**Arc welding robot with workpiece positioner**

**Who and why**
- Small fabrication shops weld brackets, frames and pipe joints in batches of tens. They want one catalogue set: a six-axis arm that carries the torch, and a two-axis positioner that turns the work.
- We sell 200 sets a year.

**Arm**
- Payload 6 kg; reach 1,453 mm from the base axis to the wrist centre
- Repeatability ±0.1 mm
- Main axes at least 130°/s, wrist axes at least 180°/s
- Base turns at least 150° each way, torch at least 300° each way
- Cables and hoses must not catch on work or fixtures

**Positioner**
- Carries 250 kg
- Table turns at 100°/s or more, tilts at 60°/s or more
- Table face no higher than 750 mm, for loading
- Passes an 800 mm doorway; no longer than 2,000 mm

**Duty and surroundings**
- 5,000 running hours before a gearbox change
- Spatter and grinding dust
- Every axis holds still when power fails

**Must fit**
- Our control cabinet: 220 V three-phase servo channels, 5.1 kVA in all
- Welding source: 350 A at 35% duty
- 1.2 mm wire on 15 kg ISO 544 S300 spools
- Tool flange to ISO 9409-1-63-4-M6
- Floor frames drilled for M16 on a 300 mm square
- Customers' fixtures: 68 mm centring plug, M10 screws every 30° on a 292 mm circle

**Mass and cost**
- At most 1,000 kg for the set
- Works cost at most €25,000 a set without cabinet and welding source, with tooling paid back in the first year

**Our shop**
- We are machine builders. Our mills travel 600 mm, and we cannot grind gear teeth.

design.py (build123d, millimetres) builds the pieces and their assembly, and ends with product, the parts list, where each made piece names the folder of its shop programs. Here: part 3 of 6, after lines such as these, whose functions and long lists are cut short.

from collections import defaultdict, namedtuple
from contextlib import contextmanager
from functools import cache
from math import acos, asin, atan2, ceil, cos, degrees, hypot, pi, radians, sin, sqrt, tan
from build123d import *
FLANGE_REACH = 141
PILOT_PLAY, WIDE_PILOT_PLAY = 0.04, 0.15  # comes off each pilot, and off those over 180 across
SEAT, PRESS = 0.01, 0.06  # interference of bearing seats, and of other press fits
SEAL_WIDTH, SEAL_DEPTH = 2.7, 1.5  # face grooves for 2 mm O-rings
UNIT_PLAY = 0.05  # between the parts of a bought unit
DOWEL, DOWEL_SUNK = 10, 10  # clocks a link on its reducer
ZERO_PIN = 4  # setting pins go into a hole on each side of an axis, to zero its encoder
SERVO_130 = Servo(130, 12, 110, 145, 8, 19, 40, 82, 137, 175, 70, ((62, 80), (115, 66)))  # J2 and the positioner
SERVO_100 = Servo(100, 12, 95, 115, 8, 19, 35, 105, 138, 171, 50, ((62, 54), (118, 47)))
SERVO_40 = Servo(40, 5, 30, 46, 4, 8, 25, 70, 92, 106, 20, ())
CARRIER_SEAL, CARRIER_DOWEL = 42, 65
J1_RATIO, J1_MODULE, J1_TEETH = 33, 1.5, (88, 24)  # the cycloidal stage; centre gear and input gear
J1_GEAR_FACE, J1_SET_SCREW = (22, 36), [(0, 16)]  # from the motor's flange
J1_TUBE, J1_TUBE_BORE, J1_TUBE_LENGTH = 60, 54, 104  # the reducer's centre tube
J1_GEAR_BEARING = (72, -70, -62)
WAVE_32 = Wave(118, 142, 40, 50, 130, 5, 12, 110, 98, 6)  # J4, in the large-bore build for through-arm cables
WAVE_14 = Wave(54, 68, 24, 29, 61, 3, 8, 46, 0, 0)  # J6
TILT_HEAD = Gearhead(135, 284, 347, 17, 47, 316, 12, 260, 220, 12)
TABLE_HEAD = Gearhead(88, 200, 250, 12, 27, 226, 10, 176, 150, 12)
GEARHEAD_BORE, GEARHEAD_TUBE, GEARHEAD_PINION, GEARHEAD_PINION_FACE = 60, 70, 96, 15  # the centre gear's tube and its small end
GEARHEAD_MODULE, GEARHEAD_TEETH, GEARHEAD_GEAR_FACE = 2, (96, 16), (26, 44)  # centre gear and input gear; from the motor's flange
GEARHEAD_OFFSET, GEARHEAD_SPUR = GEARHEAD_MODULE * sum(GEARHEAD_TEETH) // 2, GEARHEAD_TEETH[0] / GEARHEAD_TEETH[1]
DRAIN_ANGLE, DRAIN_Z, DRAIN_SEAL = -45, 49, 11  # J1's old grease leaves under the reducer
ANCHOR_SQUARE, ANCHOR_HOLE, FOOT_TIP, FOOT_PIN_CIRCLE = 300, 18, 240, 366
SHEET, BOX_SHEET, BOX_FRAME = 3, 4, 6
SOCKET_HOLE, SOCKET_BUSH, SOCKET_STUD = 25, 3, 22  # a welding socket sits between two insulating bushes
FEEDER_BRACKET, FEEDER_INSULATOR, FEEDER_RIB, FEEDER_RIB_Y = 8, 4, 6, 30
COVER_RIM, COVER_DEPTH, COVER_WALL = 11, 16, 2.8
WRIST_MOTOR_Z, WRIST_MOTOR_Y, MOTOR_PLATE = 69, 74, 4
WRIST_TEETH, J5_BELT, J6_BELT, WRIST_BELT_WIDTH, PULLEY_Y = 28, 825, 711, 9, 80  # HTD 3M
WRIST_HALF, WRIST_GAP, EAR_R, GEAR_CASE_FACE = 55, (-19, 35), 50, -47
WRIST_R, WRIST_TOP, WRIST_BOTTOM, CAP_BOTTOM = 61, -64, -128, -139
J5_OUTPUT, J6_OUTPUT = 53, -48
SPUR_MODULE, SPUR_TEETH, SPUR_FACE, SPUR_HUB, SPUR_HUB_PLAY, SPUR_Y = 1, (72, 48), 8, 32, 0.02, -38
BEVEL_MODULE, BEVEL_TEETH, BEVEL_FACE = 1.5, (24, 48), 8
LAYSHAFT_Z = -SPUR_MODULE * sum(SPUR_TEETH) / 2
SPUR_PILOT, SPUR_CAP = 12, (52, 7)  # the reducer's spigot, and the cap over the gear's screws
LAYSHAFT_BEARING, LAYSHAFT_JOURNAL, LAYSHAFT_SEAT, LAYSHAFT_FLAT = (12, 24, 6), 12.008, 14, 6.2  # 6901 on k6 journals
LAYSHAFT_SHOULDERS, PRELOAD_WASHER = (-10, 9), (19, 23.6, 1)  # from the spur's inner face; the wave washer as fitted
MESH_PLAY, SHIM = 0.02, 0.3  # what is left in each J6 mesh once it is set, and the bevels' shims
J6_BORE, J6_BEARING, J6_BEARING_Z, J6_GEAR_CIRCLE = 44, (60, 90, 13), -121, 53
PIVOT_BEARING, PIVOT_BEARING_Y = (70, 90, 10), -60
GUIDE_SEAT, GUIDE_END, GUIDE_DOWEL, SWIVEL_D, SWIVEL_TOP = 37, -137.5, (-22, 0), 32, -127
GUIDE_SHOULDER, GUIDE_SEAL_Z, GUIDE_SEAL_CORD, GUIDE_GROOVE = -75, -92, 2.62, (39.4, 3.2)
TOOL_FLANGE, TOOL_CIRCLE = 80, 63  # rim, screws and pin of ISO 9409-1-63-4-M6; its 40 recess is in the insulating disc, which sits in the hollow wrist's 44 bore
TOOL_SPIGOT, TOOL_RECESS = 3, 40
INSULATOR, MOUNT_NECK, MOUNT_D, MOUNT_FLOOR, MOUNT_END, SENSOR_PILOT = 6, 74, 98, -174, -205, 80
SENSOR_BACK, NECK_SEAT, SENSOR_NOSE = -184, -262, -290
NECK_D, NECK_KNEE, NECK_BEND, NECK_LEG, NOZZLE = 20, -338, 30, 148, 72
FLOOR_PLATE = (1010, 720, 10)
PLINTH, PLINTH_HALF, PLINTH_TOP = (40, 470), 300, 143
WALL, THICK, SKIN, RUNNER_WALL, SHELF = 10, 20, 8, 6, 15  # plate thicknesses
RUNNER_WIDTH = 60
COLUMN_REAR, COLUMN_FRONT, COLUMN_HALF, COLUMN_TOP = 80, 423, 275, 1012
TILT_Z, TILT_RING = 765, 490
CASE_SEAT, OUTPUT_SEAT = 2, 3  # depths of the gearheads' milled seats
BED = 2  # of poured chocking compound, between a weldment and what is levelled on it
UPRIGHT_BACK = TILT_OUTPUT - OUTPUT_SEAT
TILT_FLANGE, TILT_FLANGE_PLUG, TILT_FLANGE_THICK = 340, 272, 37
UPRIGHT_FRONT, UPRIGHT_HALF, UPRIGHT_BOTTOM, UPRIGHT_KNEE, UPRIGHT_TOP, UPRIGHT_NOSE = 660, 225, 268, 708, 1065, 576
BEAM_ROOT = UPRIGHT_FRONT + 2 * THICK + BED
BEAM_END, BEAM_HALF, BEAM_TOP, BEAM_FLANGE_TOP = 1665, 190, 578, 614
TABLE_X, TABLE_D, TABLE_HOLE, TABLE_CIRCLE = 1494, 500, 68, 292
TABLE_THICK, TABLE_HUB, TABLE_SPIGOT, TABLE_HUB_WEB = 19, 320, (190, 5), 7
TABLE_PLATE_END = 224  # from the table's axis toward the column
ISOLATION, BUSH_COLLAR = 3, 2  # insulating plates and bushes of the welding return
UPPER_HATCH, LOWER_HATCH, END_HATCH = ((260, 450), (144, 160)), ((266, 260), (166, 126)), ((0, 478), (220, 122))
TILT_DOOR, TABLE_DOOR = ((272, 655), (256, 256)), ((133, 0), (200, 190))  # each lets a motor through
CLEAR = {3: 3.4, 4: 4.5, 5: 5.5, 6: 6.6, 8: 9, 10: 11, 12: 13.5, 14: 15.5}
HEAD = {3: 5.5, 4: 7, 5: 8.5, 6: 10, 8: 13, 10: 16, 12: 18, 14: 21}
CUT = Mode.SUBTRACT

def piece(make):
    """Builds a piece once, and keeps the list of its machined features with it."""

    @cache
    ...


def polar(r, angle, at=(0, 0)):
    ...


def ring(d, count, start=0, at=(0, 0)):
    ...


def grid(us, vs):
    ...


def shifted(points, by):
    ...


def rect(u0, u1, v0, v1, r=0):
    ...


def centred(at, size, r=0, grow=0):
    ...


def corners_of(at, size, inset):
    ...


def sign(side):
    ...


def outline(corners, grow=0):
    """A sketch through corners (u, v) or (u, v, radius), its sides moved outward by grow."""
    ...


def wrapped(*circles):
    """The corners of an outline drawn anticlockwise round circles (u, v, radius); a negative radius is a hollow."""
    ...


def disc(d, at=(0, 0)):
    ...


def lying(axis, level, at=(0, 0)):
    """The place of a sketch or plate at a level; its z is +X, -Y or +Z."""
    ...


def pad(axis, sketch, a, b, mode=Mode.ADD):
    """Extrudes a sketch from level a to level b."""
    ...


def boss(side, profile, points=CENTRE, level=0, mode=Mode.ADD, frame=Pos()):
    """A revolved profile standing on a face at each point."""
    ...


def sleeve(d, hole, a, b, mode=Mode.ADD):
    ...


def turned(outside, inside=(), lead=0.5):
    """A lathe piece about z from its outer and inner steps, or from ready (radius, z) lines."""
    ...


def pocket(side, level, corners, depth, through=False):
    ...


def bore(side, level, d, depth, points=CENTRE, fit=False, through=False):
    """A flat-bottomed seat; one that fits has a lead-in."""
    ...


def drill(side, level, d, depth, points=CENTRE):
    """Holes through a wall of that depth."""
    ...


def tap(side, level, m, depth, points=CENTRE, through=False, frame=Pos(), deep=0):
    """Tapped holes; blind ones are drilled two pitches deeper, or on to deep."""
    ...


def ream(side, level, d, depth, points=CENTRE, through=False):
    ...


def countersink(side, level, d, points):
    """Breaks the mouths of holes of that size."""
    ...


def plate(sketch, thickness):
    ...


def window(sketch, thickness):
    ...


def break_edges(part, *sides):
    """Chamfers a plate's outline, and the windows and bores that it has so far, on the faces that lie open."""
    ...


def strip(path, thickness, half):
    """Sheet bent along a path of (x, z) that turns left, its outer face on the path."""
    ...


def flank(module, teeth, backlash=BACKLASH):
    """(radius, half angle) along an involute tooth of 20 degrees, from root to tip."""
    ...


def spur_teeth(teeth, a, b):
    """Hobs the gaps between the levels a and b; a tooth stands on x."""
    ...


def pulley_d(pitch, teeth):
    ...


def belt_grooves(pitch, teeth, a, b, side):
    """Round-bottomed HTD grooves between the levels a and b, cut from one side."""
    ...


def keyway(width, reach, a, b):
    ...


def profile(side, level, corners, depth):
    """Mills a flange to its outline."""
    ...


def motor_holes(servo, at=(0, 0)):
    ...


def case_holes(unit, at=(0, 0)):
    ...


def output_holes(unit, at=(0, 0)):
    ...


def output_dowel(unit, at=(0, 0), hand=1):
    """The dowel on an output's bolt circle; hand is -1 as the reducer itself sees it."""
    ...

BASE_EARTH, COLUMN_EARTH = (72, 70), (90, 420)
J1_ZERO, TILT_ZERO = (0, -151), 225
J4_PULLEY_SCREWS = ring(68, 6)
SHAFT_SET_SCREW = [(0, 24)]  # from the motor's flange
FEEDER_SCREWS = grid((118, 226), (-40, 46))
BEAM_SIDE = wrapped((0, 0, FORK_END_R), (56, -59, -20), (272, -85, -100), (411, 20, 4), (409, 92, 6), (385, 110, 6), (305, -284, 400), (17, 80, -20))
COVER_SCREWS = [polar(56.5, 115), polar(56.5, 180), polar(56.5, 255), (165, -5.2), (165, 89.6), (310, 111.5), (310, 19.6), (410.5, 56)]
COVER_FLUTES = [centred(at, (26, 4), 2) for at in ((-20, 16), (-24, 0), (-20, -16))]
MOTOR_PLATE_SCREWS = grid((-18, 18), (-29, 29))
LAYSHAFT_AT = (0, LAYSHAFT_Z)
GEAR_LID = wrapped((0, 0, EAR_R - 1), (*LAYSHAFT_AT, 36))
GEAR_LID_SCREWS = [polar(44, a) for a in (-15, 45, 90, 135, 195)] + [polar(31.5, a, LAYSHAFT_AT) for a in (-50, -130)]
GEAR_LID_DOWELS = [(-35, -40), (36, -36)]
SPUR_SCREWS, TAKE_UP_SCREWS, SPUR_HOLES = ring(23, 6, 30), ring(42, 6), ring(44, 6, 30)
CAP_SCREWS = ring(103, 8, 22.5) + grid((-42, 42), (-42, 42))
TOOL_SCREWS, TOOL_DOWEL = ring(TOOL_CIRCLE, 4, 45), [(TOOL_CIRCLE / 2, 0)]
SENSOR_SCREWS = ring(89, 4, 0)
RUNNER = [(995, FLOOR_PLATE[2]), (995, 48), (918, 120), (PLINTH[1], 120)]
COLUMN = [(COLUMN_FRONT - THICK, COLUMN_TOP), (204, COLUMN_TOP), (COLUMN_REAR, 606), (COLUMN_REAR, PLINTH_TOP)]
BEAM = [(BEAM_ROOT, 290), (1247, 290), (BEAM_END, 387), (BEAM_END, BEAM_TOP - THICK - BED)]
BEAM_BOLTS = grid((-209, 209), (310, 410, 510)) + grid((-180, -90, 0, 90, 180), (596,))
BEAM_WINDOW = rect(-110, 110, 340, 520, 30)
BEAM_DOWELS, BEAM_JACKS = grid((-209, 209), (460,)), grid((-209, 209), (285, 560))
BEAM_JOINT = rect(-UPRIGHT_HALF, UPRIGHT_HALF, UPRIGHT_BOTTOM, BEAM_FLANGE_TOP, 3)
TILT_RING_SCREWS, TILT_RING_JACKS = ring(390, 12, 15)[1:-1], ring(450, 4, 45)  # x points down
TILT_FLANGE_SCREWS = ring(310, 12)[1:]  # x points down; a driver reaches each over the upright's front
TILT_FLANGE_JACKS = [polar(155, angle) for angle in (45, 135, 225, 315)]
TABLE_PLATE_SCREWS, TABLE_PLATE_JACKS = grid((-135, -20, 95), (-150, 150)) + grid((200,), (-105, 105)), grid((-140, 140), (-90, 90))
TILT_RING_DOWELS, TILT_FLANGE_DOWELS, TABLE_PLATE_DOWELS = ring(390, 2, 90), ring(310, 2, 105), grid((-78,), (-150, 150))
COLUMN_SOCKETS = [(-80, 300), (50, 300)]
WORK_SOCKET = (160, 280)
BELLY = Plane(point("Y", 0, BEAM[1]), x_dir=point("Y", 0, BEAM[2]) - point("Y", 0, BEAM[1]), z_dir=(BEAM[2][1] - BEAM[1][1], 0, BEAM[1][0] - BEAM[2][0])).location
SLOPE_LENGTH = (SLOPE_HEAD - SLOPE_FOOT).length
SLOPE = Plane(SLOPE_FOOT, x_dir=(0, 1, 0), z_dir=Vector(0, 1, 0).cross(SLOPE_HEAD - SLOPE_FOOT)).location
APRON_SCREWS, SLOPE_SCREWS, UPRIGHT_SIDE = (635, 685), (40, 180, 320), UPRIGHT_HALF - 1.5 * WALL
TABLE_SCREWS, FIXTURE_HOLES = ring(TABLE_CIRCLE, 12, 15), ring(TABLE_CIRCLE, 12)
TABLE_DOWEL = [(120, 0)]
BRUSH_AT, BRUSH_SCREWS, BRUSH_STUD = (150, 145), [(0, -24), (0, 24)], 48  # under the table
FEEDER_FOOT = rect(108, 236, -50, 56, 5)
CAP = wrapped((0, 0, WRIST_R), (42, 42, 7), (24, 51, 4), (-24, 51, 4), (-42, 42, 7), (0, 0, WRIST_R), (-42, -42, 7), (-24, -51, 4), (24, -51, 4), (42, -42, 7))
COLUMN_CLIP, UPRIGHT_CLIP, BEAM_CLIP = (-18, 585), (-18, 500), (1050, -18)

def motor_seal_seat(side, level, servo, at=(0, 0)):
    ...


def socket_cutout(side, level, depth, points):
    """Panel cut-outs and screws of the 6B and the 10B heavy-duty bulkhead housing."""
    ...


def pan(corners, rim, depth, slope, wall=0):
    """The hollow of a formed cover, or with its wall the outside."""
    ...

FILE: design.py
@piece
def make_feeder_insulator():
    with BuildPart() as part:
        plate(outline(FEEDER_FOOT, 3), FEEDER_INSULATOR)
        drill("+Z", FEEDER_INSULATOR, CLEAR[6], FEEDER_INSULATOR, FEEDER_SCREWS)
    return part.part


# ---------------------------------------------------------------- on the forearm
def forearm_cover(hand):
    with BuildPart() as part:
        extrude(outline(cover_rim(hand)), COVER_WALL)
        add(pan(*cover_pan(hand), COVER_WALL))
        add(pan(*cover_pan(hand)), mode=CUT)
        drill("+Z", COVER_WALL, CLEAR[4], COVER_WALL, [(u, hand * v) for u, v in COVER_SCREWS])
        for flute in COVER_FLUTES:
            pocket("+Z", COVER_DEPTH + COVER_WALL, flute, 0.8)
    return part.part


def cover_rim(hand, least=0):
    return [(u, hand * v, max(r, least)) for u, v, r in BEAM_SIDE]


def cover_pan(hand):
    return cover_rim(hand, 19), COVER_RIM, COVER_DEPTH, 2


@piece
def make_near_forearm_cover():
    return forearm_cover(1)


@piece
def make_far_forearm_cover():
    return forearm_cover(-1)


@piece
def make_wrist_motor_plate():  # slotted to tension the belt
    with BuildPart() as part:
        plate(outline(centred((0, 0), (54, 68), 7)), MOTOR_PLATE)
        drill("+Z", MOTOR_PLATE, SERVO_40.pilot + 0.3, MOTOR_PLATE)
        tap("+Z", MOTOR_PLATE, 4, MOTOR_PLATE, motor_holes(SERVO_40), through=True)
        with BuildSketch():
            with Locations(MOTOR_PLATE_SCREWS):
                SlotOverall(9.5, CLEAR[4])
        extrude(amount=MOTOR_PLATE, mode=CUT)
    return part.part


@piece
def make_wrist_pulley():
    with BuildPart() as part:
        turned([(31, 0, 1.5), (pulley_d(3, WRIST_TEETH), 1.5, 12), (18, 12, 20)], [(SERVO_40.shaft, 0, 20)], lead=0.3)
        belt_grooves(3, WRIST_TEETH, 1.5, 12, "+Z")
        tap("+X", 9, 3, 5.5, [(0, 17.2)], through=True)
    return part.part


@piece
def make_pulley_flange():
    with BuildPart() as part:
        turned([(31, 12, 15)], [(18 - PRESS, 12, 15)], lead=0.2)
    return part.part


# ---------------------------------------------------------------- in the wrist
@piece
def make_gear_case_lid():
    t = WRIST_HALF + GEAR_CASE_FACE
    with BuildPart() as part:
        plate(outline(GEAR_LID), t)
        bore("-Z", 0, WAVE_14.body, t, fit=True, through=True)
        bore("-Z", 0, LAYSHAFT_BEARING[1] - SEAT, LAYSHAFT_BEARING[2], [LAYSHAFT_AT], fit=True)
        bore("-Z", LAYSHAFT_BEARING[2], 20, 0.5, [LAYSHAFT_AT])
        ream("-Z", 0, 3, t, GEAR_LID_DOWELS, through=True)
        tap("-Z", 0, WAVE_14.screw, t, case_holes(WAVE_14), through=True)
        drill("-Z", 0, CLEAR[3], t, GEAR_LID_SCREWS)
        bore("+Z", t, 6, 3.5, GEAR_LID_SCREWS)
    return part.part


@piece
def make_trunnion():
    shoulder = -PIVOT_BEARING_Y - WRIST_HALF
    end = shoulder + PIVOT_BEARING[2]
    with BuildPart() as part:
        turned([(75, 0, shoulder - 0.3), (PIVOT_BEARING[0] + SEAT, shoulder - 0.3, end)], [(WAVE_14.body, 0, end)])
        drill("+Z", end, CLEAR[3], end, case_holes(WAVE_14))
    return part.part


@piece
def make_bearing_keeper():  # shuts the pivot bearing in on the trunnion
    with BuildPart() as part:
        plate(disc(75), 2)
        window(disc(WAVE_14.body + 0.4), 2)
        drill("+Z", 2, CLEAR[3], 2, case_holes(WAVE_14))
    return part.part


@piece
def make_j6_spur_gear():  # the half of a split gear that is screwed to the reducer; z from the pair's inner face outward
    half, face = SPUR_FACE / 2, SPUR_Y - J6_OUTPUT
    with BuildPart() as part:
        turned([(SPUR_HUB - SPUR_HUB_PLAY, 0, half), (SPUR_MODULE * (SPUR_TEETH[0] + 2), half, SPUR_FACE), (SPUR_HUB + 2, SPUR_FACE, face)], [(SPUR_PILOT, 0, face)], lead=0.3)
        spur_teeth(SPUR_TEETH[0], half, SPUR_FACE)
        drill("-Z", 0, CLEAR[4], face, SPUR_SCREWS)
        tap("-Z", half, 3, half, TAKE_UP_SCREWS, through=True)
    return part.part


@piece
def make_j6_take_up_gear():  # the other half: a pin spanner turns it to the layshaft's back flanks, and it is screwed tight
    half = SPUR_FACE / 2
    with BuildPart() as part:
        turned([(SPUR_MODULE * (SPUR_TEETH[0] + 2), 0, half)], [(SPUR_HUB, 0, half)], lead=0.3)
        spur_teeth(SPUR_TEETH[0], 0, half)
        drill("+Z", half, 4, half, SPUR_HOLES)
        drill("+Z", half, CLEAR[3], half, TAKE_UP_SCREWS)
    return part.part


@piece
def make_j6_layshaft():
    (inner, outer), width = LAYSHAFT_SHOULDERS, LAYSHAFT_BEARING[2]
    with BuildPart() as part:
        turned([(LAYSHAFT_JOURNAL, inner - width, inner), (LAYSHAFT_SEAT, inner, 0), (SPUR_MODULE * (SPUR_TEETH[1] + 2), 0, SPUR_FACE), (LAYSHAFT_SEAT, SPUR_FACE, outer), (LAYSHAFT_JOURNAL, outer, outer + width)], lead=0.3)
        spur_teeth(SPUR_TEETH[1], 0, SPUR_FACE)
        pocket("-Z", inner, rect(LAYSHAFT_FLAT, LAYSHAFT_SEAT, -8, 8, 3.5), -inner - 0.5)  # flat that drives the bevel pinion
    return part.part


@piece
def make_tool_flange():
    face, top = -FLANGE_REACH, J6_BEARING_Z + 9.8
    with BuildPart() as part:
        turned([(TOOL_FLANGE, face, J6_BEARING_Z - 2), (67, J6_BEARING_Z - 2, J6_BEARING_Z), (J6_BEARING[0] + SEAT, J6_BEARING_Z, top)], [(J6_BORE, face, top)])
        tap("-Z", face, 6, 12, TOOL_SCREWS)
        ream("-Z", face, 6, 6, TOOL_DOWEL)
        bore("-Z", face, 6, 7, ring(J6_GEAR_CIRCLE, 8, 22.5))
        drill("+Z", top, CLEAR[3], top - face - 7, ring(J6_GEAR_CIRCLE, 8, 22.5))
    return part.part


@piece
def make_wrist_cable_guide():  # keeps the torch cable off the gears, and carries the gear case's inner seal
    d, collar, (groove, width) = J6_BORE - 0.4, GUIDE_SHOULDER - 5.5, GUIDE_GROOVE
    steps = [(d, GUIDE_END, GUIDE_SEAL_Z), (groove, GUIDE_SEAL_Z, GUIDE_SEAL_Z + width), (d, GUIDE_SEAL_Z + width, collar), (51, collar, GUIDE_SHOULDER), (GUIDE_SEAT + 0.08, GUIDE_SHOULDER, WRIST_TOP + 1)]
    with BuildPart() as part:
        turned(steps, [(SWIVEL_D, GUIDE_END, WRIST_TOP + 1)], lead=0.3)
        keyway(6, SWIVEL_D / 2 + 1.2, GUIDE_END, WRIST_TOP + 1)
        ream("+Z", GUIDE_SHOULDER, 3, 3, [GUIDE_DOWEL])
    return part.part


@piece
def make_wrist_cap():
    with BuildPart() as part:
        turned([(134, CAP_BOTTOM, WRIST_BOTTOM - 0.3), (J6_BEARING[1] - 0.1, WRIST_BOTTOM - 0.3, J6_BEARING_Z)], [(92, CAP_BOTTOM, CAP_BOTTOM + 7), (82, CAP_BOTTOM + 7, J6_BEARING_Z)])
        profile("-Z", CAP_BOTTOM, CAP, WRIST_BOTTOM - CAP_BOTTOM)
        bore("-Z", CAP_BOTTOM, 7.5, 4, CAP_SCREWS)
        drill("-Z", CAP_BOTTOM + 4, CLEAR[4], 7, CAP_SCREWS)
        ream("-Z", CAP_BOTTOM, ZERO_PIN, 5, [(54, 0)])  # in line with the flange's dowel
    return part.part


@piece
def make_insulating_disc():  # its spigot centres it on the flange, and its recess centres the torch mount or another tool
    with BuildPart() as part:
        turned([(MOUNT_NECK, -INSULATOR, 0), (J6_BORE - PILOT_PLAY, 0, TOOL_SPIGOT)], [(TOOL_RECESS, -INSULATOR, 0), (SWIVEL_D + 4, 0, TOOL_SPIGOT)], lead=0.3)
        drill("+Z", 0, CLEAR[6], INSULATOR, TOOL_SCREWS)
        ream("+Z", 0, 6, INSULATOR, TOOL_DOWEL, through=True)
    return part.part


@piece
def make_torch_mount():
    top, r = -FLANGE_REACH - INSULATOR, (TOOL_RECESS - PILOT_PLAY) / 2
    outside = [(MOUNT_D / 2 - 0.5, MOUNT_END), (MOUNT_D / 2, MOUNT_END + 0.5), (MOUNT_D / 2, MOUNT_FLOOR + 2), (MOUNT_NECK / 2, top - 9), (MOUNT_NECK / 2, top - 0.5), (MOUNT_NECK / 2 - 0.5, top)]
    outside += [(r, top), (r, top + TOOL_SPIGOT - 0.3), (r - 0.3, top + TOOL_SPIGOT)]  # spigot for the disc's recess
    with BuildPart() as part:
        turned(outside, [(SENSOR_PILOT, MOUNT_END, MOUNT_FLOOR), (SWIVEL_D + 4, MOUNT_FLOOR, top + TOOL_SPIGOT)])
        drill("+Z", top, CLEAR[6], top - MOUNT_FLOOR, TOOL_SCREWS)
        ream("+Z", top, 6, 7, TOOL_DOWEL)
        tap("-Z", MOUNT_END, 4, 10, SENSOR_SCREWS)
    return part.part


# ---------------------------------------------------------------- positioner
def flat_plate(corners, thickness, broken=False):
    with BuildPart() as part:
        plate(outline(corners), thickness)
        if broken:
            break_edges(part, "-Z", "+Z")
    return part.part


def bent_edge(path, radius):
    return [path[0], *((*p, radius) for p in path[1:-1]), path[-1]]


def hatch_opening(side, level, depth, hatch, frame=Pos()):
    add(frame * pad(side, outline(centred(*hatch, 12, -15)), level, level - sign(side) * depth, Mode.PRIVATE), mode=CUT)
    tap(side, level, 5, depth, corners_of(*hatch, 8), through=True, frame=frame)


def keyhole(d):
    """Lets a gearhead in with its motor."""
    return disc(d) + outline(rect(0, GEARHEAD_OFFSET + 86, -69, 69, 10))

def gearhead_seat(unit):
    """A milled face, pilot and tapped holes for a gearhead's case."""
    window(keyhole(unit.body - 3), THICK)
    bore("+Z", THICK, unit.flange + 1, CASE_SEAT)
    bore("+Z", THICK - CASE_SEAT, unit.body, THICK - CASE_SEAT, fit=True, through=True)
    tap("+Z", THICK - CASE_SEAT, unit.screw, THICK - CASE_SEAT, case_holes(unit), through=True)


@piece
def make_floor_plate():
    length, width, t = FLOOR_PLATE
    with BuildPart() as part:
        plate(outline(rect(0, length, -width / 2, width / 2, 3)), t)
        window(outline(rect(630, 940, -145, 145, 25)), t)
        break_edges(part, "-Z", "+Z")
        drill("+Z", t, ANCHOR_HOLE, t, corners_of((length / 2, 0), FLOOR_PLATE, 28))
    return part.part


@piece
def make_plinth_side():
    return flat_plate(rect(*PLINTH, FLOOR_PLATE[2], PLINTH_TOP - THICK), WALL)


@piece
def make_plinth_end():
    return flat_plate(rect(WALL - PLINTH_HALF, PLINTH_HALF - WALL, FLOOR_PLATE[2], PLINTH_TOP - THICK), WALL)


@piece
def make_plinth_top():
    with BuildPart() as part:
        plate(outline(rect(PLINTH[0] - 12, PLINTH[1] + 6, -PLINTH_HALF - 10, PLINTH_HALF + 10, 3)), THICK)
        break_edges(part, "-Z", "+Z")
        window(outline(rect(120, 370, -220, 220, 30)), THICK)
        tap("+Z", THICK, 8, 12, grid((400,), (-PLINTH_HALF + 8, PLINTH_HALF - 8)))
    return part.part


@piece
def make_runner_side():
    return flat_plate(bent_edge(RUNNER, 2.25 * RUNNER_WALL) + [(PLINTH[1], FLOOR_PLATE[2])], RUNNER_WALL)


@piece
def make_runner_top():
    with BuildPart() as part:
        strip(RUNNER, RUNNER_WALL, RUNNER_WIDTH / 2 - RUNNER_WALL)
    return part.part


COLUMN_SIDE = [(COLUMN_FRONT, PLINTH_TOP), (COLUMN_FRONT, COLUMN_TOP), *bent_edge(COLUMN, 2.25 * SKIN)[1:]]


@piece
def make_column_far_side():
    with BuildPart() as part:
        plate(outline(COLUMN_SIDE), WALL)
        hatch_opening("+Z", WALL, WALL, TILT_DOOR)
        break_edges(part, "-Z")
    return part.part


@piece
def make_column_near_side():
    with BuildPart() as part:
        plate(outline(COLUMN_SIDE), WALL)
        hatch_opening("+Z", WALL, WALL, UPPER_HATCH)
        hatch_opening("+Z", WALL, WALL, LOWER_HATCH)
        break_edges(part, "+Z")
        tap("+Z", WALL, 8, WALL, [(140, 480)], through=True)
    return part.part


@piece
def make_column_front():
    with BuildPart() as part:
        plate(outline(rect(WALL - COLUMN_HALF, COLUMN_HALF - WALL, PLINTH_TOP, COLUMN_TOP)), THICK)
        break_edges(part, "+Z")
        window(Pos(0, TILT_Z) * Rot(0, 0, -90) * keyhole(TILT_HEAD.circle + 20), THICK)  # clears the screws' tips
        tap("+Z", THICK, 12, THICK, [(v, TILT_Z - u) for u, v in TILT_RING_SCREWS], through=True)
        ream("+Z", THICK, 12, THICK, [(v, TILT_Z - u) for u, v in TILT_RING_DOWELS], through=True)
        tap("+Z", THICK, 10, THICK, grid((-175, 175), (985,)) + grid((-225, 225), (540,)), through=True)
    return part.part


@piece
def make_column_back():
    with BuildPart() as part:
        strip(COLUMN, SKIN, COLUMN_HALF - WALL)
        socket_cutout("-X", COLUMN_REAR, SKIN, COLUMN_SOCKETS)
        drill("-X", COLUMN_REAR, SOCKET_HOLE, SKIN, [WORK_SOCKET])
        tap("-X", COLUMN_REAR, 5, SKIN, [COLUMN_CLIP, COLUMN_EARTH], through=True)
    return part.part


@piece
def make_tilt_ring():
    with BuildPart() as part:
        plate(disc(TILT_RING), THICK)
        tap("+Z", THICK, 8, THICK, TILT_RING_JACKS, through=True)  # for screws that level it on its bed
        gearhead_seat(TILT_HEAD)
        bore("+Z", THICK, 20, 12, TILT_RING_SCREWS)
        drill("+Z", THICK - 12, CLEAR[12], THICK - 12, TILT_RING_SCREWS)
        ream("+Z", THICK, 12, THICK, TILT_RING_DOWELS, through=True)
        ream("+Z", THICK, 2 * ZERO_PIN, 12, [(-TILT_ZERO, 0)])
    return part.part


@piece
def make_tilt_pointer():
    return flat_plate([(-232, 905, 3), (-210, 898, 3), (-172, 948, 3), (-196, 966, 3)], THICK)


@piece
def make_upright_back():
    with BuildPart() as part:
        plate(outline(rect(-UPRIGHT_HALF, UPRIGHT_HALF, UPRIGHT_BOTTOM, UPRIGHT_TOP, 3)), THICK)
        break_edges(part, "-Z", "+Z")
        window(disc(TILT_FLANGE_PLUG + 1, (0, TILT_Z)), THICK)
        tap("+Z", THICK, 12, THICK, [(v, TILT_Z - u) for u, v in TILT_FLANGE_SCREWS], through=True)
        ream("+Z", THICK, 12, THICK, [(v, TILT_Z - u) for u, v in TILT_FLANGE_DOWELS], through=True)
        ream("-Z", 0, 2 * ZERO_PIN, THICK, [(0, TILT_Z + TILT_ZERO)], through=True)
        tap("+Z", THICK, 5, 10, [UPRIGHT_CLIP])
    return part.part


@piece
def make_tilt_flange():  # the upright's seat on the gearhead's output
    plug, top = THICK + BED, TILT_FLANGE_THICK
    with BuildPart() as part:
        turned([(TILT_FLANGE_PLUG, 0, plug), (TILT_FLANGE, plug, top)], [(TILT_HEAD.output, 0, OUTPUT_SEAT), (GEARHEAD_BORE + 20, OUTPUT_SEAT, top)], lead=1)
        drill("+Z", top, CLEAR[12], top - plug, TILT_FLANGE_SCREWS)
        tap("+Z", top, 8, top - plug, TILT_FLANGE_JACKS, through=True)
        ream("+Z", top, 12, top - plug, TILT_FLANGE_DOWELS, through=True)
        drill("-Z", OUTPUT_SEAT, CLEAR[TILT_HEAD.bolt], top - OUTPUT_SEAT, output_holes(TILT_HEAD))
        ream("-Z", OUTPUT_SEAT, DOWEL, DOWEL_SUNK + 0.5, output_dowel(TILT_HEAD))
    return part.part


@piece
def make_upright_side():
    back = UPRIGHT_BACK + THICK
    with BuildPart() as part:
        plate(outline([(back, UPRIGHT_BOTTOM + WALL), (UPRIGHT_FRONT, UPRIGHT_BOTTOM + WALL), (UPRIGHT_FRONT, UPRIGHT_KNEE), (UPRIGHT_NOSE, UPRIGHT_TOP - WALL), (back, UPRIGHT_TOP - WALL)]), WALL)
        tap("+Z", 0, 5, 10, grid((0,), SLOPE_SCREWS), frame=lying("Y", WALL / 2).inverse() * SLOPE)
        tap("+X", UPRIGHT_FRONT, 5, 12, grid(APRON_SCREWS, (WALL / 2,)))
    return part.part


@piece
def make_upright_top():
    return flat_plate(rect(UPRIGHT_BACK + THICK, UPRIGHT_NOSE + 8, -UPRIGHT_HALF, UPRIGHT_HALF), WALL, broken=True)


@piece
def make_upright_bottom():
    return flat_plate(rect(UPRIGHT_BACK + THICK, UPRIGHT_FRONT, -UPRIGHT_HALF, UPRIGHT_HALF), WALL, broken=True)


@piece
def make_upright_front():
    with BuildPart() as part:
        plate(outline(BEAM_JOINT), THICK)
        break_edges(part, "-Z")
        window(outline(BEAM_WINDOW), THICK)
        tap("+Z", THICK, 12, THICK, BEAM_BOLTS, through=True)
        ream("+Z", THICK, 12, THICK, BEAM_DOWELS, through=True)
    return part.part


@piece
def make_upright_apron():  # comes off to reach the tilt flange's screws
    with BuildPart() as part:
        plate(outline(rect(-UPRIGHT_HALF, UPRIGHT_HALF, BEAM_FLANGE_TOP + 0.5, UPRIGHT_KNEE, 3)), THICK)
        break_edges(part, "-Z", "+Z")
        drill("+Z", THICK, CLEAR[5], THICK, grid((-UPRIGHT_SIDE, UPRIGHT_SIDE), APRON_SCREWS))
    return part.part


@piece
def make_upright_cover():
    with BuildPart() as part:
        plate(outline(rect(-UPRIGHT_SIDE - 8, UPRIGHT_SIDE + 8, 1, SLOPE_LENGTH - 2, 2)), SHEET)
        break_edges(part, "-Z", "+Z")
        drill("+Z", SHEET, CLEAR[5], SHEET, grid((-UPRIGHT_SIDE, UPRIGHT_SIDE), SLOPE_SCREWS))
    return part.part


@piece
def make_lug():
    return flat_plate([(0, -38), (68, -38, 4), (68, 38, 4), (0, 38)], WALL)


@piece
def make_lug_gusset():
    return flat_plate([(0, 0), (66, 0), (66, WALL), (0, 36)], WALL)


@piece
def make_beam_flange():
    with BuildPart() as part:
        plate(outline(BEAM_JOINT), THICK)
        window(outline(BEAM_WINDOW), THICK)
        break_edges(part, "+Z")
        drill("+Z", THICK, CLEAR[12], THICK, BEAM_BOLTS)
        tap("+Z", THICK, 8, THICK, BEAM_JACKS, through=True)
        ream("+Z", THICK, 12, THICK, BEAM_DOWELS, through=True)
    return part.part


@piece
def make_beam_side():
    step, top = TABLE_X - TABLE_PLATE_END - 1, BEAM_TOP - THICK
    with BuildPart() as part:
        plate(outline(bent_edge(BEAM, 2.25 * SKIN) + [(step, top - BED), (step, top), (BEAM_ROOT, top)]), WALL)
        break_edges(part, "-Z", "+Z")
        drill("+Z", WALL, 10, WALL, [(1240, 355)])
    return part.part


@piece
def make_beam_belly():
    with BuildPart() as part:
        strip(BEAM, SKIN, BEAM_HALF - WALL)
        hatch_opening("+X", BEAM_END, SKIN, END_HATCH)
        hatch_opening("+Z", 0, SKIN, TABLE_DOOR, BELLY)
        tap("-Z", BEAM[0][1], 5, SKIN, [BEAM_CLIP], through=True)
    return part.part


@piece
def make_beam_top():  # this and the next two: about the table's axis, x toward the column
    with BuildPart() as part:
        plate(outline(rect(TABLE_PLATE_END + 0.5, TABLE_X - BEAM_ROOT, -BEAM_HALF - 8, BEAM_HALF + 8)), THICK)
        break_edges(part, "-Z", "+Z")
        tap("+Z", THICK, 8, 13, [(300, 85)])
    return part.part


@piece
def make_beam_shelf():  # welded in under the table plate
    with BuildPart() as part:
        plate(outline(rect(TABLE_X - BEAM_END + SKIN, TABLE_PLATE_END + 20, WALL - BEAM_HALF, BEAM_HALF - WALL)), SHELF)
        window(keyhole(TABLE_HEAD.circle + 30), SHELF)
        drill("+Z", SHELF, 26, SHELF, [BRUSH_AT])
        tap("+Z", SHELF, 12, SHELF, TABLE_PLATE_SCREWS, through=True)
        ream("+Z", SHELF, 12, SHELF, TABLE_PLATE_DOWELS, through=True)
    return part.part


@piece
def make_table_plate():  # the end of the beam's top, with the gearhead's seat
    with BuildPart() as part:
        plate(outline(rect(TABLE_X - BEAM_END - 8, TABLE_PLATE_END, -BEAM_HALF - 8, BEAM_HALF + 8)), THICK)
        break_edges(part, "-Z", "+Z")
        tap("+Z", THICK, 8, THICK, TABLE_PLATE_JACKS, through=True)  # for screws that set it square to the tilt axis
        gearhead_seat(TABLE_HEAD)
        bore("+Z", THICK, 20, 12, TABLE_PLATE_SCREWS)
        drill("+Z", THICK - 12, CLEAR[12], THICK - 12, TABLE_PLATE_SCREWS)
        ream("+Z", THICK, 12, THICK, TABLE_PLATE_DOWELS, through=True)
        tap("+Z", THICK, 6, 14, shifted(BRUSH_SCREWS, BRUSH_AT))
        drill("+Z", THICK, 26, THICK, [BRUSH_AT])
        ream("-X", TABLE_X - BEAM_END - 8, ZERO_PIN, 8, [(0, THICK / 2)])
    return part.part


def bed(sketch, screws, jacks, dowels):
    """Chocking compound as it has cured in a joint, round the waxed screws."""
    with BuildPart() as part:
        extrude(sketch, BED, dir=(0, 0, -1))
        for d, points in ((CLEAR[12], screws), (CLEAR[8], jacks), (12, dowels)):
            drill("+Z", 0, d, BED, points)
    return part.part


@piece
def make_tilt_ring_bed():
    return bed(disc(TILT_RING) - keyhole(TILT_HEAD.circle + 20), TILT_RING_SCREWS, TILT_RING_JACKS, TILT_RING_DOWELS)


@piece
def make_tilt_flange_bed():
    return bed(disc(TILT_FLANGE) - disc(TILT_FLANGE_PLUG + 1), TILT_FLANGE_SCREWS, TILT_FLANGE_JACKS, TILT_FLANGE_DOWELS)


@piece
def make_beam_bed():
    return bed(outline(BEAM_JOINT) - outline(BEAM_WINDOW), BEAM_BOLTS, BEAM_JACKS, BEAM_DOWELS)


@piece
def make_table_plate_bed():
    deck = outline(rect(TABLE_X - BEAM_END, TABLE_PLATE_END, -BEAM_HALF, BEAM_HALF))
    return bed(deck - keyhole(TABLE_HEAD.circle + 30) - disc(26, BRUSH_AT), TABLE_PLATE_SCREWS, TABLE_PLATE_JACKS, TABLE_PLATE_DOWELS)


@piece
def make_brush_insulator():
    with BuildPart() as part:
        plate(outline(centred((0, 0), (44, 70), 6)), ISOLATION)
        drill("+Z", ISOLATION, 17, ISOLATION)
        drill("+Z", ISOLATION, CLEAR[6], ISOLATION, BRUSH_SCREWS)
    return part.part


@piece
def make_table_insulator():  # keeps the welding current out of the gearhead, and centres the hub in its bore
    spigot = GEARHEAD_BORE - PILOT_PLAY
    with BuildPart() as part:
        turned([(spigot, -6, 0), (TABLE_HEAD.output + 8, 0, ISOLATION), (spigot, ISOLATION, ISOLATION + 6)], [(48, -6, ISOLATION + 6)])
        drill("+Z", ISOLATION, CLEAR[TABLE_HEAD.bolt], ISOLATION, output_holes(TABLE_HEAD))
    return part.part


@piece
def make_table_hub():
    top = THICK + TABLE_SPIGOT[1]
    with BuildPart() as part:
        turned([(TABLE_HUB, 0, THICK), (TABLE_SPIGOT[0] - WIDE_PILOT_PLAY, THICK, top)], [(GEARHEAD_BORE, 0, top)])
        bore("+Z", top, 28, top - TABLE_HUB_WEB, output_holes(TABLE_HEAD))
        drill("+Z", TABLE_HUB_WEB, 16, TABLE_HUB_WEB, output_holes(TABLE_HEAD))
        tap("+Z", THICK, 6, THICK, TABLE_SCREWS, through=True)
        ream("+Z", THICK, DOWEL, DOWEL_SUNK, TABLE_DOWEL)
        ream("-X", -TABLE_HUB / 2, ZERO_PIN, 6, [(0, THICK / 2)])
    return part.part


@piece
def make_table():  # every second hole of the ring is a free M10 for the fixture, which centres in the 68 H7 bore
    recess, seat = TABLE_SPIGOT[1] + 1, 11
    with BuildPart() as part:
        plate(disc(TABLE_D), TABLE_THICK)
        break_edges(part, "-Z")
        drill("+Z", TABLE_THICK, CLEAR[6], TABLE_THICK, TABLE_SCREWS)
        bore("-Z", 0, TABLE_SPIGOT[0], recess, fit=True)
        bore("-Z", recess, TABLE_HOLE, TABLE_THICK - recess, fit=True, through=True)
        break_edges(part, "+Z")
        ream("-Z", 0, DOWEL, DOWEL_SUNK + 0.5, TABLE_DOWEL)
        tap("+Z", TABLE_THICK, 10, TABLE_THICK, FIXTURE_HOLES, through=True)
        bore("+Z", TABLE_THICK, seat, 10, TABLE_SCREWS)
        countersink("+Z", TABLE_THICK, seat, TABLE_SCREWS)
        countersink("+Z", TABLE_THICK, 10, FIXTURE_HOLES)
    return part.part


def hatch_cover(hatch):
    with BuildPart() as part:
        plate(outline(centred(*hatch, 2)), 2)
        drill("+Z", 2, CLEAR[5], 2, corners_of(*hatch, 8))
    return part.part


@piece
def make_upper_hatch():
    return hatch_cover(UPPER_HATCH)


@piece
def make_lower_hatch():
    return hatch_cover(LOWER_HATCH)


@piece
def make_end_hatch():
    return hatch_cover(END_HATCH)


@piece
def make_tilt_motor_door():
    return hatch_cover(TILT_DOOR)


@piece
def make_table_motor_door():
    return hatch_cover(TABLE_DOOR)


# ---------------------------------------------------------------- bought units and standard parts
def round_part(*steps, hole=0):
    """A plain part about z from steps (diameter, from, to)."""
    with BuildPart() as part:
        for d, a, b in steps:
            sleeve(d, hole, a, b)
    return part.part


def rotor_steps(s):
    """Shaft, magnet drum, brake disc and code disc of a servo motor."""
    return [(s.shaft, -s.length + 5, s.stub), (s.rotor, -0.44 * s.length, -s.flange - 6), (s.rotor, -0.68 * s.length, -0.65 * s.length), (0.8 * s.rotor, -s.length + 7, -s.length + 9)]


@piece
def make_servo(s, threaded=None):
    """The housing with stator, brake and encoder; the shaft points along +z, the sockets along +x. A threaded socket takes a plug that is drawn."""
    half, notch = s.frame / 2, s.circle / sqrt(8) - HEAD[s.screw] / 2 - 1.5
    with BuildPart() as part:
        pad("Z", outline(rect(-half, half, -half, half, 0.16 * s.frame if s.sockets else 2)), -s.square, 0)
        for turn in range(4):
            pad("Z", Rot(0, 0, 90 * turn) * outline([(notch, notch, s.screw), (s.frame, notch), (s.frame, s.frame), (notch, s.frame)]), -s.square, -s.flange, CUT)
        seam = outline(rect(-s.frame, s.frame, -s.frame, s.frame)) - outline(rect(-half, half, -half, half), -0.8)
        pad("Z", seam, -0.68 * s.square - 1.5, -0.68 * s.square, CUT)
        if s.frame >= 100:
            boss("Z", [(0, -s.length), (0.285 * s.frame, -s.length, 3), (0.285 * s.frame, -s.brake), (0.4 * s.frame, -s.brake, 3), (0.4 * s.frame, -s.square), (0, -s.square)])
        else:
            boss("Z", [(0, -s.length), (half - 2, -s.length, 3), (half - 2, -s.square), (0, -s.square)])
        if s.frame == 80:  # the encoder's cover has eight sides
            pad("Z", outline(rect(-half, half, -half, half), -1) & Rot(0, 0, 45) * outline(rect(-half, half, -half, half), -1.5), 3 - s.length, -s.square)
        sleeve(s.pilot - PILOT_PLAY, 0, 0, {130: 6, 100: 5, 80: 3, 40: 2.5}[s.frame])
        for back, out in s.sockets:
            pad("X", outline(centred((0, -back), (28, 28) if s.frame >= 100 else (24, 22), 4)), 0.25 * s.frame, out)
            if (back, out) == threaded:
                tap("+X", out, 20, 8.5, [(0, -back)], through=True)
        for d, a, b in rotor_steps(s):
            sleeve(d + (UNIT_PLAY if d == s.shaft else 1), 0, a - 0.1, b + 0.1, CUT)
        drill("+Z", 0, CLEAR[s.screw], s.flange, motor_holes(s))
    return part.part


@piece
def make_rotor(s):
    with BuildPart() as part:
        for d, a, b in rotor_steps(s):
            sleeve(d - 0.02, 0, a, b)
        if s.sockets:
            pad("Z", outline(rect(0, 12, -3, 3)), 12, s.stub - 1)  # key 6 x 6
        else:
            pad("Z", outline(rect(3.5, 5, -4, 4)), 8, s.stub, CUT)
    return part.part


def o_ring_groove(d, z):
    sleeve(d + 1, d - 3.1, z - 1.4, z + 1.4, CUT)


@piece
def make_cycloid_case(u):
    """Pin ring with the outer races of the main bearings; z = 0 is the unit's output face."""
    with BuildPart() as part:
        sleeve(u.body - PILOT_PLAY, u.carrier + UNIT_PLAY, 8 - u.length, -6)
        sleeve(u.flange, u.body - 2, -u.far, -u.near)
        sleeve(u.carrier + 12 + UNIT_PLAY, 0, 22 - u.length - UNIT_PLAY, -20 + UNIT_PLAY, CUT)
        o_ring_groove(u.body, -u.far - 5)
        drill("+Z", -u.near, CLEAR[u.screw], u.far - u.near, case_holes(u))
    return part.part


@piece
def make_cycloid_carrier(u):
    with BuildPart() as part:
        sleeve(u.carrier - PILOT_PLAY, 35, -u.length, 0)
        sleeve(u.carrier + 12, 35, 22 - u.length, -20)
        sleeve(CARRIER_SEAL + 2 * SEAL_WIDTH, CARRIER_SEAL, -SEAL_DEPTH, 0, CUT)
        tap("+Z", 0, u.bolt, 11 + u.bolt, output_holes(u))
        ream("+Z", 0, DOWEL, DOWEL_SUNK, output_dowel(u, hand=-1))
    return part.part


@piece
def make_hollow_carrier(u):
    with BuildPart() as part:
        sleeve(u.carrier - PILOT_PLAY, J1_TUBE_BORE, -u.length, 0)
        sleeve(u.carrier + 12, J1_TUBE_BORE, 22 - u.length, -20)
        sleeve(84 + UNIT_PLAY, 0, -u.length, 12 + UNIT_PLAY - u.length, CUT)
        sleeve(J1_TUBE, J1_TUBE_BORE, -J1_TUBE_LENGTH, 0)
        sleeve(J1_GEAR_BEARING[0], J1_TUBE_BORE, *J1_GEAR_BEARING[1:])
        chamfer(part.edges().group_by(Axis.Z)[0].sort_by(SortBy.RADIUS)[-1], 1.5)  # leads into the seal
        tap("+Z", 0, u.bolt, 11 + u.bolt, output_holes(u))
        ream("+Z", 0, DOWEL, DOWEL_SUNK, output_dowel(u))
        drill("+Z", 0, 8, u.length, [polar(u.bolt_circle / 2, -DRAIN_ANGLE)])  # the grease's way through discs and bearings
    return part.part


@piece
def make_centre_gear(u):
    """Runs on the centre tube in bearings of its own, and drives the crankshafts with its small end."""
    top, bottom = J1_GEAR_FACE[0] + 1 - u.motor, J1_GEAR_FACE[1] - 1 - u.motor
    race, a, b = J1_GEAR_BEARING
    with BuildPart() as part:
        sleeve(J1_MODULE * J1_TEETH[0] - 2 * UNIT_PLAY, J1_TUBE + UNIT_PLAY, top, bottom)
        sleeve(84, J1_TUBE + UNIT_PLAY, bottom, 12 - u.length)
        sleeve(race + UNIT_PLAY, 0, a - UNIT_PLAY, b + UNIT_PLAY, CUT)
    return part.part


@piece
def make_j1_input_gear():
    """Keyed on the motor's shaft; z = 0 is the motor's flange."""
    with BuildPart() as part:
        sleeve(32, SERVO_100.shaft, 8, J1_GEAR_FACE[0])
        sleeve(J1_MODULE * J1_TEETH[1], SERVO_100.shaft, *J1_GEAR_FACE)
        keyway(6, 12.3, 8, J1_GEAR_FACE[1])
        tap("+Y", 16, 5, 7, J1_SET_SCREW, through=True)
    return part.part


@piece
def make_input_gear(reach):
    """Keyed on the motor's shaft; z = 0 is the motor's flange."""
    with BuildPart() as part:
        sleeve(32, 0, 8, reach)
        sleeve(SERVO_130.shaft, 0, 8, 40.5, CUT)
        keyway(6, 12.3, 8, 40.5)
        tap("+Y", 16, 5, 7, SHAFT_SET_SCREW, through=True)
    return part.part


@piece
def make_wave_case(u):
    """Circular spline and the outer ring of the crossed roller bearing; z = 0 is the unit's output face."""
    with BuildPart() as part:
        sleeve(u.body - PILOT_PLAY, 0, -u.far, -3 if u.bolt else 0)
        sleeve(u.flange, 0, -u.far, -u.near)
        sleeve(u.output - 4 + UNIT_PLAY, 0, 3 - u.far, 0, CUT)
        sleeve(u.output + UNIT_PLAY, 0, -9 - UNIT_PLAY, -5 + UNIT_PLAY, CUT)
        sleeve((76 if u is WAVE_32 else 8) + UNIT_PLAY, 0, -u.far, 0, CUT)
        if u.bolt:
            o_ring_groove(u.body, -12)
        drill("-Z", -u.far, CLEAR[u.screw], u.far - u.near, case_holes(u))
    return part.part


@piece
def make_flexspline(u):
    """The toothed cup with the output flange."""
    with BuildPart() as part:
        sleeve(u.output - 4, 0, 3.5 - u.far, 0)
        sleeve(u.output, 0, -9, -5)
        sleeve(u.output - 6, 0, -u.far, -0.4 * u.far - 3, CUT)
        if u.bolt:
            sleeve(u.output - PILOT_PLAY, 0, -2.5, 0)
            tap("+Z", 0, u.bolt, 2 * u.bolt + 0.5, output_holes(u))
        else:
            boss("Z", [(0, 0), ((SPUR_PILOT - SEAT) / 2, 0), ((SPUR_PILOT - SEAT) / 2, 5), (3.5, 8), (0, 8)])
            tap("+Z", 0, 4, 8, SPUR_SCREWS)
        if u is WAVE_32:
            sleeve(56, 0, -u.far, 0, CUT)
            sleeve(64, 0, -3.5, 0, CUT)
    return part.part


@piece
def make_wave_generator(u):
    with BuildPart() as part:
        sleeve(u.output - 6 - UNIT_PLAY, 0, 3.05 - u.far, -0.6 * u.far)
        if u is WAVE_32:
            sleeve(76 - PILOT_PLAY, 0, -u.far - 8, 4 - u.far)
            sleeve(56, 0, -u.far - 8, 0, CUT)
            tap("-Z", -u.far - 8, 3, 8, J4_PULLEY_SCREWS)
        else:
            sleeve(7.98, 0, -u.far - 22, 4 - u.far)
            pad("Z", outline(rect(3.5, 5, -4, 4)), -u.far - 22, -u.far - 5, CUT)
    return part.part


def centre_tube(u):
    a, b = (level - u.length for level in GEARHEAD_GEAR_FACE)
    return [(GEARHEAD_TUBE, -u.length, b + GEARHEAD_PINION_FACE), (GEARHEAD_TUBE + 12, a + 4, b - 4)]


@piece
def make_gearhead_case(u):
    at = (GEARHEAD_OFFSET, 0)
    with BuildPart() as part:
        sleeve(u.body - PILOT_PLAY, 0, -u.length, -u.near)
        sleeve(u.flange, 0, -u.far, -u.near)
        pad("Z", outline(centred(at, (132, 132), 16)), -u.length, -u.far)  # spur input stage
        sleeve(u.output + UNIT_PLAY, 0, 24 - u.length, 0, CUT)
        sleeve(u.output + 14 + UNIT_PLAY, 0, 26 - u.length - UNIT_PLAY, -u.near - 8 + UNIT_PLAY, CUT)
        sleeve(GEARHEAD_MODULE * GEARHEAD_TEETH[0] + 1, 0, GEARHEAD_GEAR_FACE[0] - 1 - u.length, GEARHEAD_GEAR_FACE[1] + 1 - u.length, CUT)
        for d, a, b in centre_tube(u):
            sleeve(d, 0, a, b)
        sleeve(GEARHEAD_BORE, 0, -u.length, 0, CUT)
        bore("-Z", -u.length, SERVO_130.pilot, 6.5, [at])
        motor_seal_seat("-Z", -u.length, SERVO_130, at)
        bore("-Z", -u.length, 34, 46, [at])
        tap("-Z", -u.length, SERVO_130.screw, 15, motor_holes(SERVO_130, at))
        drill("+Z", -u.near, CLEAR[u.screw], u.far - u.near, case_holes(u))
    return part.part


@piece
def make_gearhead_gear(u):
    """The centre gear: the input gear turns its large end, and its small end drives the crankshafts."""
    a, b = (level - u.length for level in GEARHEAD_GEAR_FACE)
    with BuildPart() as part:
        sleeve(GEARHEAD_MODULE * GEARHEAD_TEETH[0] - 2 * MESH_PLAY, GEARHEAD_BORE, a, b)
        sleeve(GEARHEAD_PINION, GEARHEAD_BORE, b, b + GEARHEAD_PINION_FACE)
        for d, low, high in centre_tube(u):
            sleeve(d + UNIT_PLAY, 0, low - UNIT_PLAY, high + UNIT_PLAY, CUT)
    return part.part


@piece
def make_gearhead_output(u):
    with BuildPart() as part:
        sleeve(u.output - PILOT_PLAY, GEARHEAD_BORE, 47 - u.length, 0)
        sleeve(u.output + 14, GEARHEAD_BORE, 47 - u.length, -u.near - 8)
        sleeve(GEARHEAD_PINION + UNIT_PLAY, 0, -u.length, GEARHEAD_GEAR_FACE[1] + GEARHEAD_PINION_FACE + 1 - u.length, CUT)
        tap("+Z", 0, u.bolt, 26, output_holes(u))
        ream("+Z", 0, DOWEL, DOWEL_SUNK, output_dowel(u))
    return part.part


def bevel_teeth(teeth, mate, phase=0):
    """Straight teeth on a cone whose apex is the origin, opening toward +z; a tooth stands on x."""
    cone, reach = atan2(teeth, mate), BEVEL_MODULE * hypot(teeth, mate) / 2
    back = reach * tan(cone)
    side = [polar(r, half, (-back, 0)) for r, half in flank(BEVEL_MODULE, teeth / cos(cone), MESH_PLAY / 2)]
    side = [(side[0][0] - 0.6, side[0][1]), *side]
    heel = Rot(0, degrees(cone), 0) * Pos(0, 0, reach) * outline(side + [(u, -v) for u, v in side[::-1]])
    toe = heel.transform_geometry(Matrix([[(1 - BEVEL_FACE / reach) * (i == j) for j in range(4)] for i in range(3)]))
    tooth = Solid.make_loft([heel.outer_wire(), toe.outer_wire()], ruled=True)
    add([Rot(0, 0, phase + 360 * k / teeth) * tooth for k in range(teeth)])


@piece
def make_bevel_pinion():
    with BuildPart() as part:
        boss("Z", [(0, 29.3), (13, 29.3), (16.3, 36.9), (15, -SPUR_Y - SHIM), (0, -SPUR_Y - SHIM)])
        bevel_teeth(*BEVEL_TEETH, 180 / SPUR_TEETH[1])
        pad("Z", disc(LAYSHAFT_SEAT + 0.02) & outline(rect(-8, LAYSHAFT_FLAT + 0.02, -8, 8)), 20, 40, CUT)
        sleeve(LAYSHAFT_SEAT + 0.6, 0, 37.4, 40, CUT)
    return part.part


@piece
def make_bevel_wheel():
    seat = LAYSHAFT_Z - J6_BEARING_Z - J6_BEARING[2]
    with BuildPart() as part:
        boss("Z", [(J6_BORE / 2, 23), (J6_BORE / 2 + 0.8, 21.5), (26.5, 21.5), (27, 17.5), (28, 15.8), (35.3, 19.8), (33, 24), (33, seat - SHIM), (J6_BEARING[0] / 2, seat - SHIM), (J6_BEARING[0] / 2, seat + 3), (J6_BORE / 2, seat + 3)])
        bevel_teeth(*BEVEL_TEETH[::-1])
        tap("+Z", seat + 3, 3, 9, ring(J6_GEAR_CIRCLE, 8, 22.5))
    return part.part


@piece
def make_inner_ring(bore_d, outside, width):
    race = bore_d + 0.33 * (outside - bore_d)
    return round_part((race, 0, width), (race + 1, 0.3 * width, 0.7 * width), hole=bore_d)


@piece
def make_outer_ring(bore_d, outside, width):
    race = bore_d + 0.33 * (outside - bore_d) + UNIT_PLAY
    with BuildPart() as part:
        sleeve(outside, race, 0, width)
        sleeve(race + 1, 0, 0.3 * width - 0.02, 0.7 * width + 0.02, CUT)
    return part.part


@piece
def make_belt(pitch, teeth, centres, width):
    # lies on the tips of both pulleys; its teeth aren't drawn
    corners = wrapped(*((*at, pulley_d(pitch, z) / 2) for at, z in zip(centres, teeth)))
    with BuildPart() as part:
        extrude(outline(corners, 0.4 * pitch) - outline(corners), width)
    return part.part


@piece
def make_o_ring(bore_d):
    with BuildPart() as part:
        Torus(bore_d / 2 + 1, 1)
    return part.part


@piece
def make_lip_seal(shaft, outside, width):
    with BuildPart() as part:
        sleeve(outside, shaft, 0, width)
        sleeve(outside - 3, shaft + 3, 2, width, CUT)
    return part.part


@piece
def make_quad_ring():  # at its free size: groove and bore squeeze it by 12%
    groove, width = GUIDE_GROOVE
    outside, inside = ((J6_BORE + groove) / 2 + way * GUIDE_SEAL_CORD for way in (1, -1))
    with BuildPart() as part:
        sleeve(outside, inside, (width - GUIDE_SEAL_CORD) / 2, (width + GUIDE_SEAL_CORD) / 2)
        for d in (inside, outside):
            sleeve(d + 0.8, d - 0.8, width / 2 - 0.5, width / 2 + 0.5, CUT)
    return part.part


@piece
def make_end_cap(d, width):
    with BuildPart() as part:
        sleeve(d, 0, 0, width)
        sleeve(d - 4, 0, 0, width - 2, CUT)
    return part.part


@piece
def make_grease_nipple():
    with BuildPart() as part:
        extrude(outline(ring(7 / cos(pi / 6), 6)), 3)
        boss("Z", [(0, -5.5), (3, -5.5), (3, 3), (2.2, 5), (3.25, 7.5), (2, 10), (0, 10)])
    return part.part


@piece
def make_shock_sensor():
    outside = [(SENSOR_PILOT / 2 - 0.02, SENSOR_BACK), (SENSOR_PILOT / 2 - 0.02, MOUNT_END), (MOUNT_D / 2, MOUNT_END), (39, -232, 2), (24, -232), (24, -243, 3), (14, -249), (14, -253), (20, -257), (20, -259), (13, NECK_SEAT), (13, SENSOR_NOSE + 11)]
    with BuildPart() as part:
        boss("Z", [(3, SENSOR_BACK), *outside, (NECK_D / 2, SENSOR_NOSE + 11), (NECK_D / 2, NECK_SEAT), (3, NECK_SEAT)])
        sleeve(20, 0, SENSOR_BACK - 30.5, SENSOR_BACK, CUT)
        sleeve(24.1, 0, SENSOR_BACK - 20 - UNIT_PLAY, SENSOR_BACK - 14 + UNIT_PLAY, CUT)
        bore("-Z", -235, 8, 22, SENSOR_SCREWS)
        drill("+Z", MOUNT_END, CLEAR[4], 8, SENSOR_SCREWS)
    return part.part


@piece
def make_torch_swivel():
    """The standing half of the rotary union for current, gas and wire, with a collar for the slip rings of the shock sensor's contact."""
    with BuildPart() as part:
        for d, a, b in ((SWIVEL_D - 0.6, SENSOR_BACK + 0.5, SWIVEL_TOP), (20 - UNIT_PLAY, SENSOR_BACK - 30, SENSOR_BACK + 1), (24, SENSOR_BACK - 20, SENSOR_BACK - 14)):
            sleeve(d, 6, a, b)
        pad("Z", outline(rect(10, SWIVEL_D / 2 + 1, -2.7, 2.7)), GUIDE_END, SWIVEL_TOP)  # key
    return part.part

@piece
def make_neck_clamp():
    with BuildPart() as part:
        pad("Z", outline(wrapped((0, 0, 17), (20, -9, 3), (20, 9, 3))), SENSOR_NOSE, SENSOR_NOSE + 21)
        boss("+Y", rect(0, 4.2, 0, 17), [(17, SENSOR_NOSE + 10)])
        sleeve(26, 0, SENSOR_NOSE + 11, SENSOR_NOSE + 21, CUT)
        sleeve(NECK_D, 0, SENSOR_NOSE, SENSOR_NOSE + 11, CUT)
        pad("Z", outline(rect(0, 23, -0.6, 0.6)), SENSOR_NOSE, SENSOR_NOSE + 21, CUT)
    return part.part


def bent_tube(d, hole, first, radius, angle, second):
    """Rises from the origin and bends toward +x."""
    section = disc(d) - disc(hole) if hole else disc(d)
    extrude(section, first)
    revolve(Pos(0, 0, first) * section, Axis((radius, 0, first), (0, 1, 0)), angle)
    extrude(Pos(radius, 0, first) * Rot(0, angle, 0) * Pos(-radius, 0, 0) * section, second)


@piece
def make_torch_neck():
    corner = 70 * tan(radians(NECK_BEND / 2))
    with BuildPart() as part:
        bent_tube(NECK_D, 10, NECK_SEAT - NECK_KNEE - corner, 70, NECK_BEND, NECK_LEG - NOZZLE + 16 - corner)
    return part.part


@piece
def make_nozzle():
    with BuildPart() as part:
        boss("Z", [(NECK_D / 2, 0), (11, 0), (11, NOZZLE - 2), (10, NOZZLE), (8, NOZZLE), (9, 16), (NECK_D / 2, 16)])
    return part.part


@piece
def make_diffuser():
    with BuildPart() as part:
        sleeve(10, 6, 6, 16)
        sleeve(13, 6, 16, 44)
        boss("+X", rect(0, 1.2, -8, 8), [(0, 26)], mode=CUT)
    return part.part


@piece
def make_contact_tip():
    return round_part((6, 36, 44), (8, 44, NOZZLE - 2), hole=1.3)
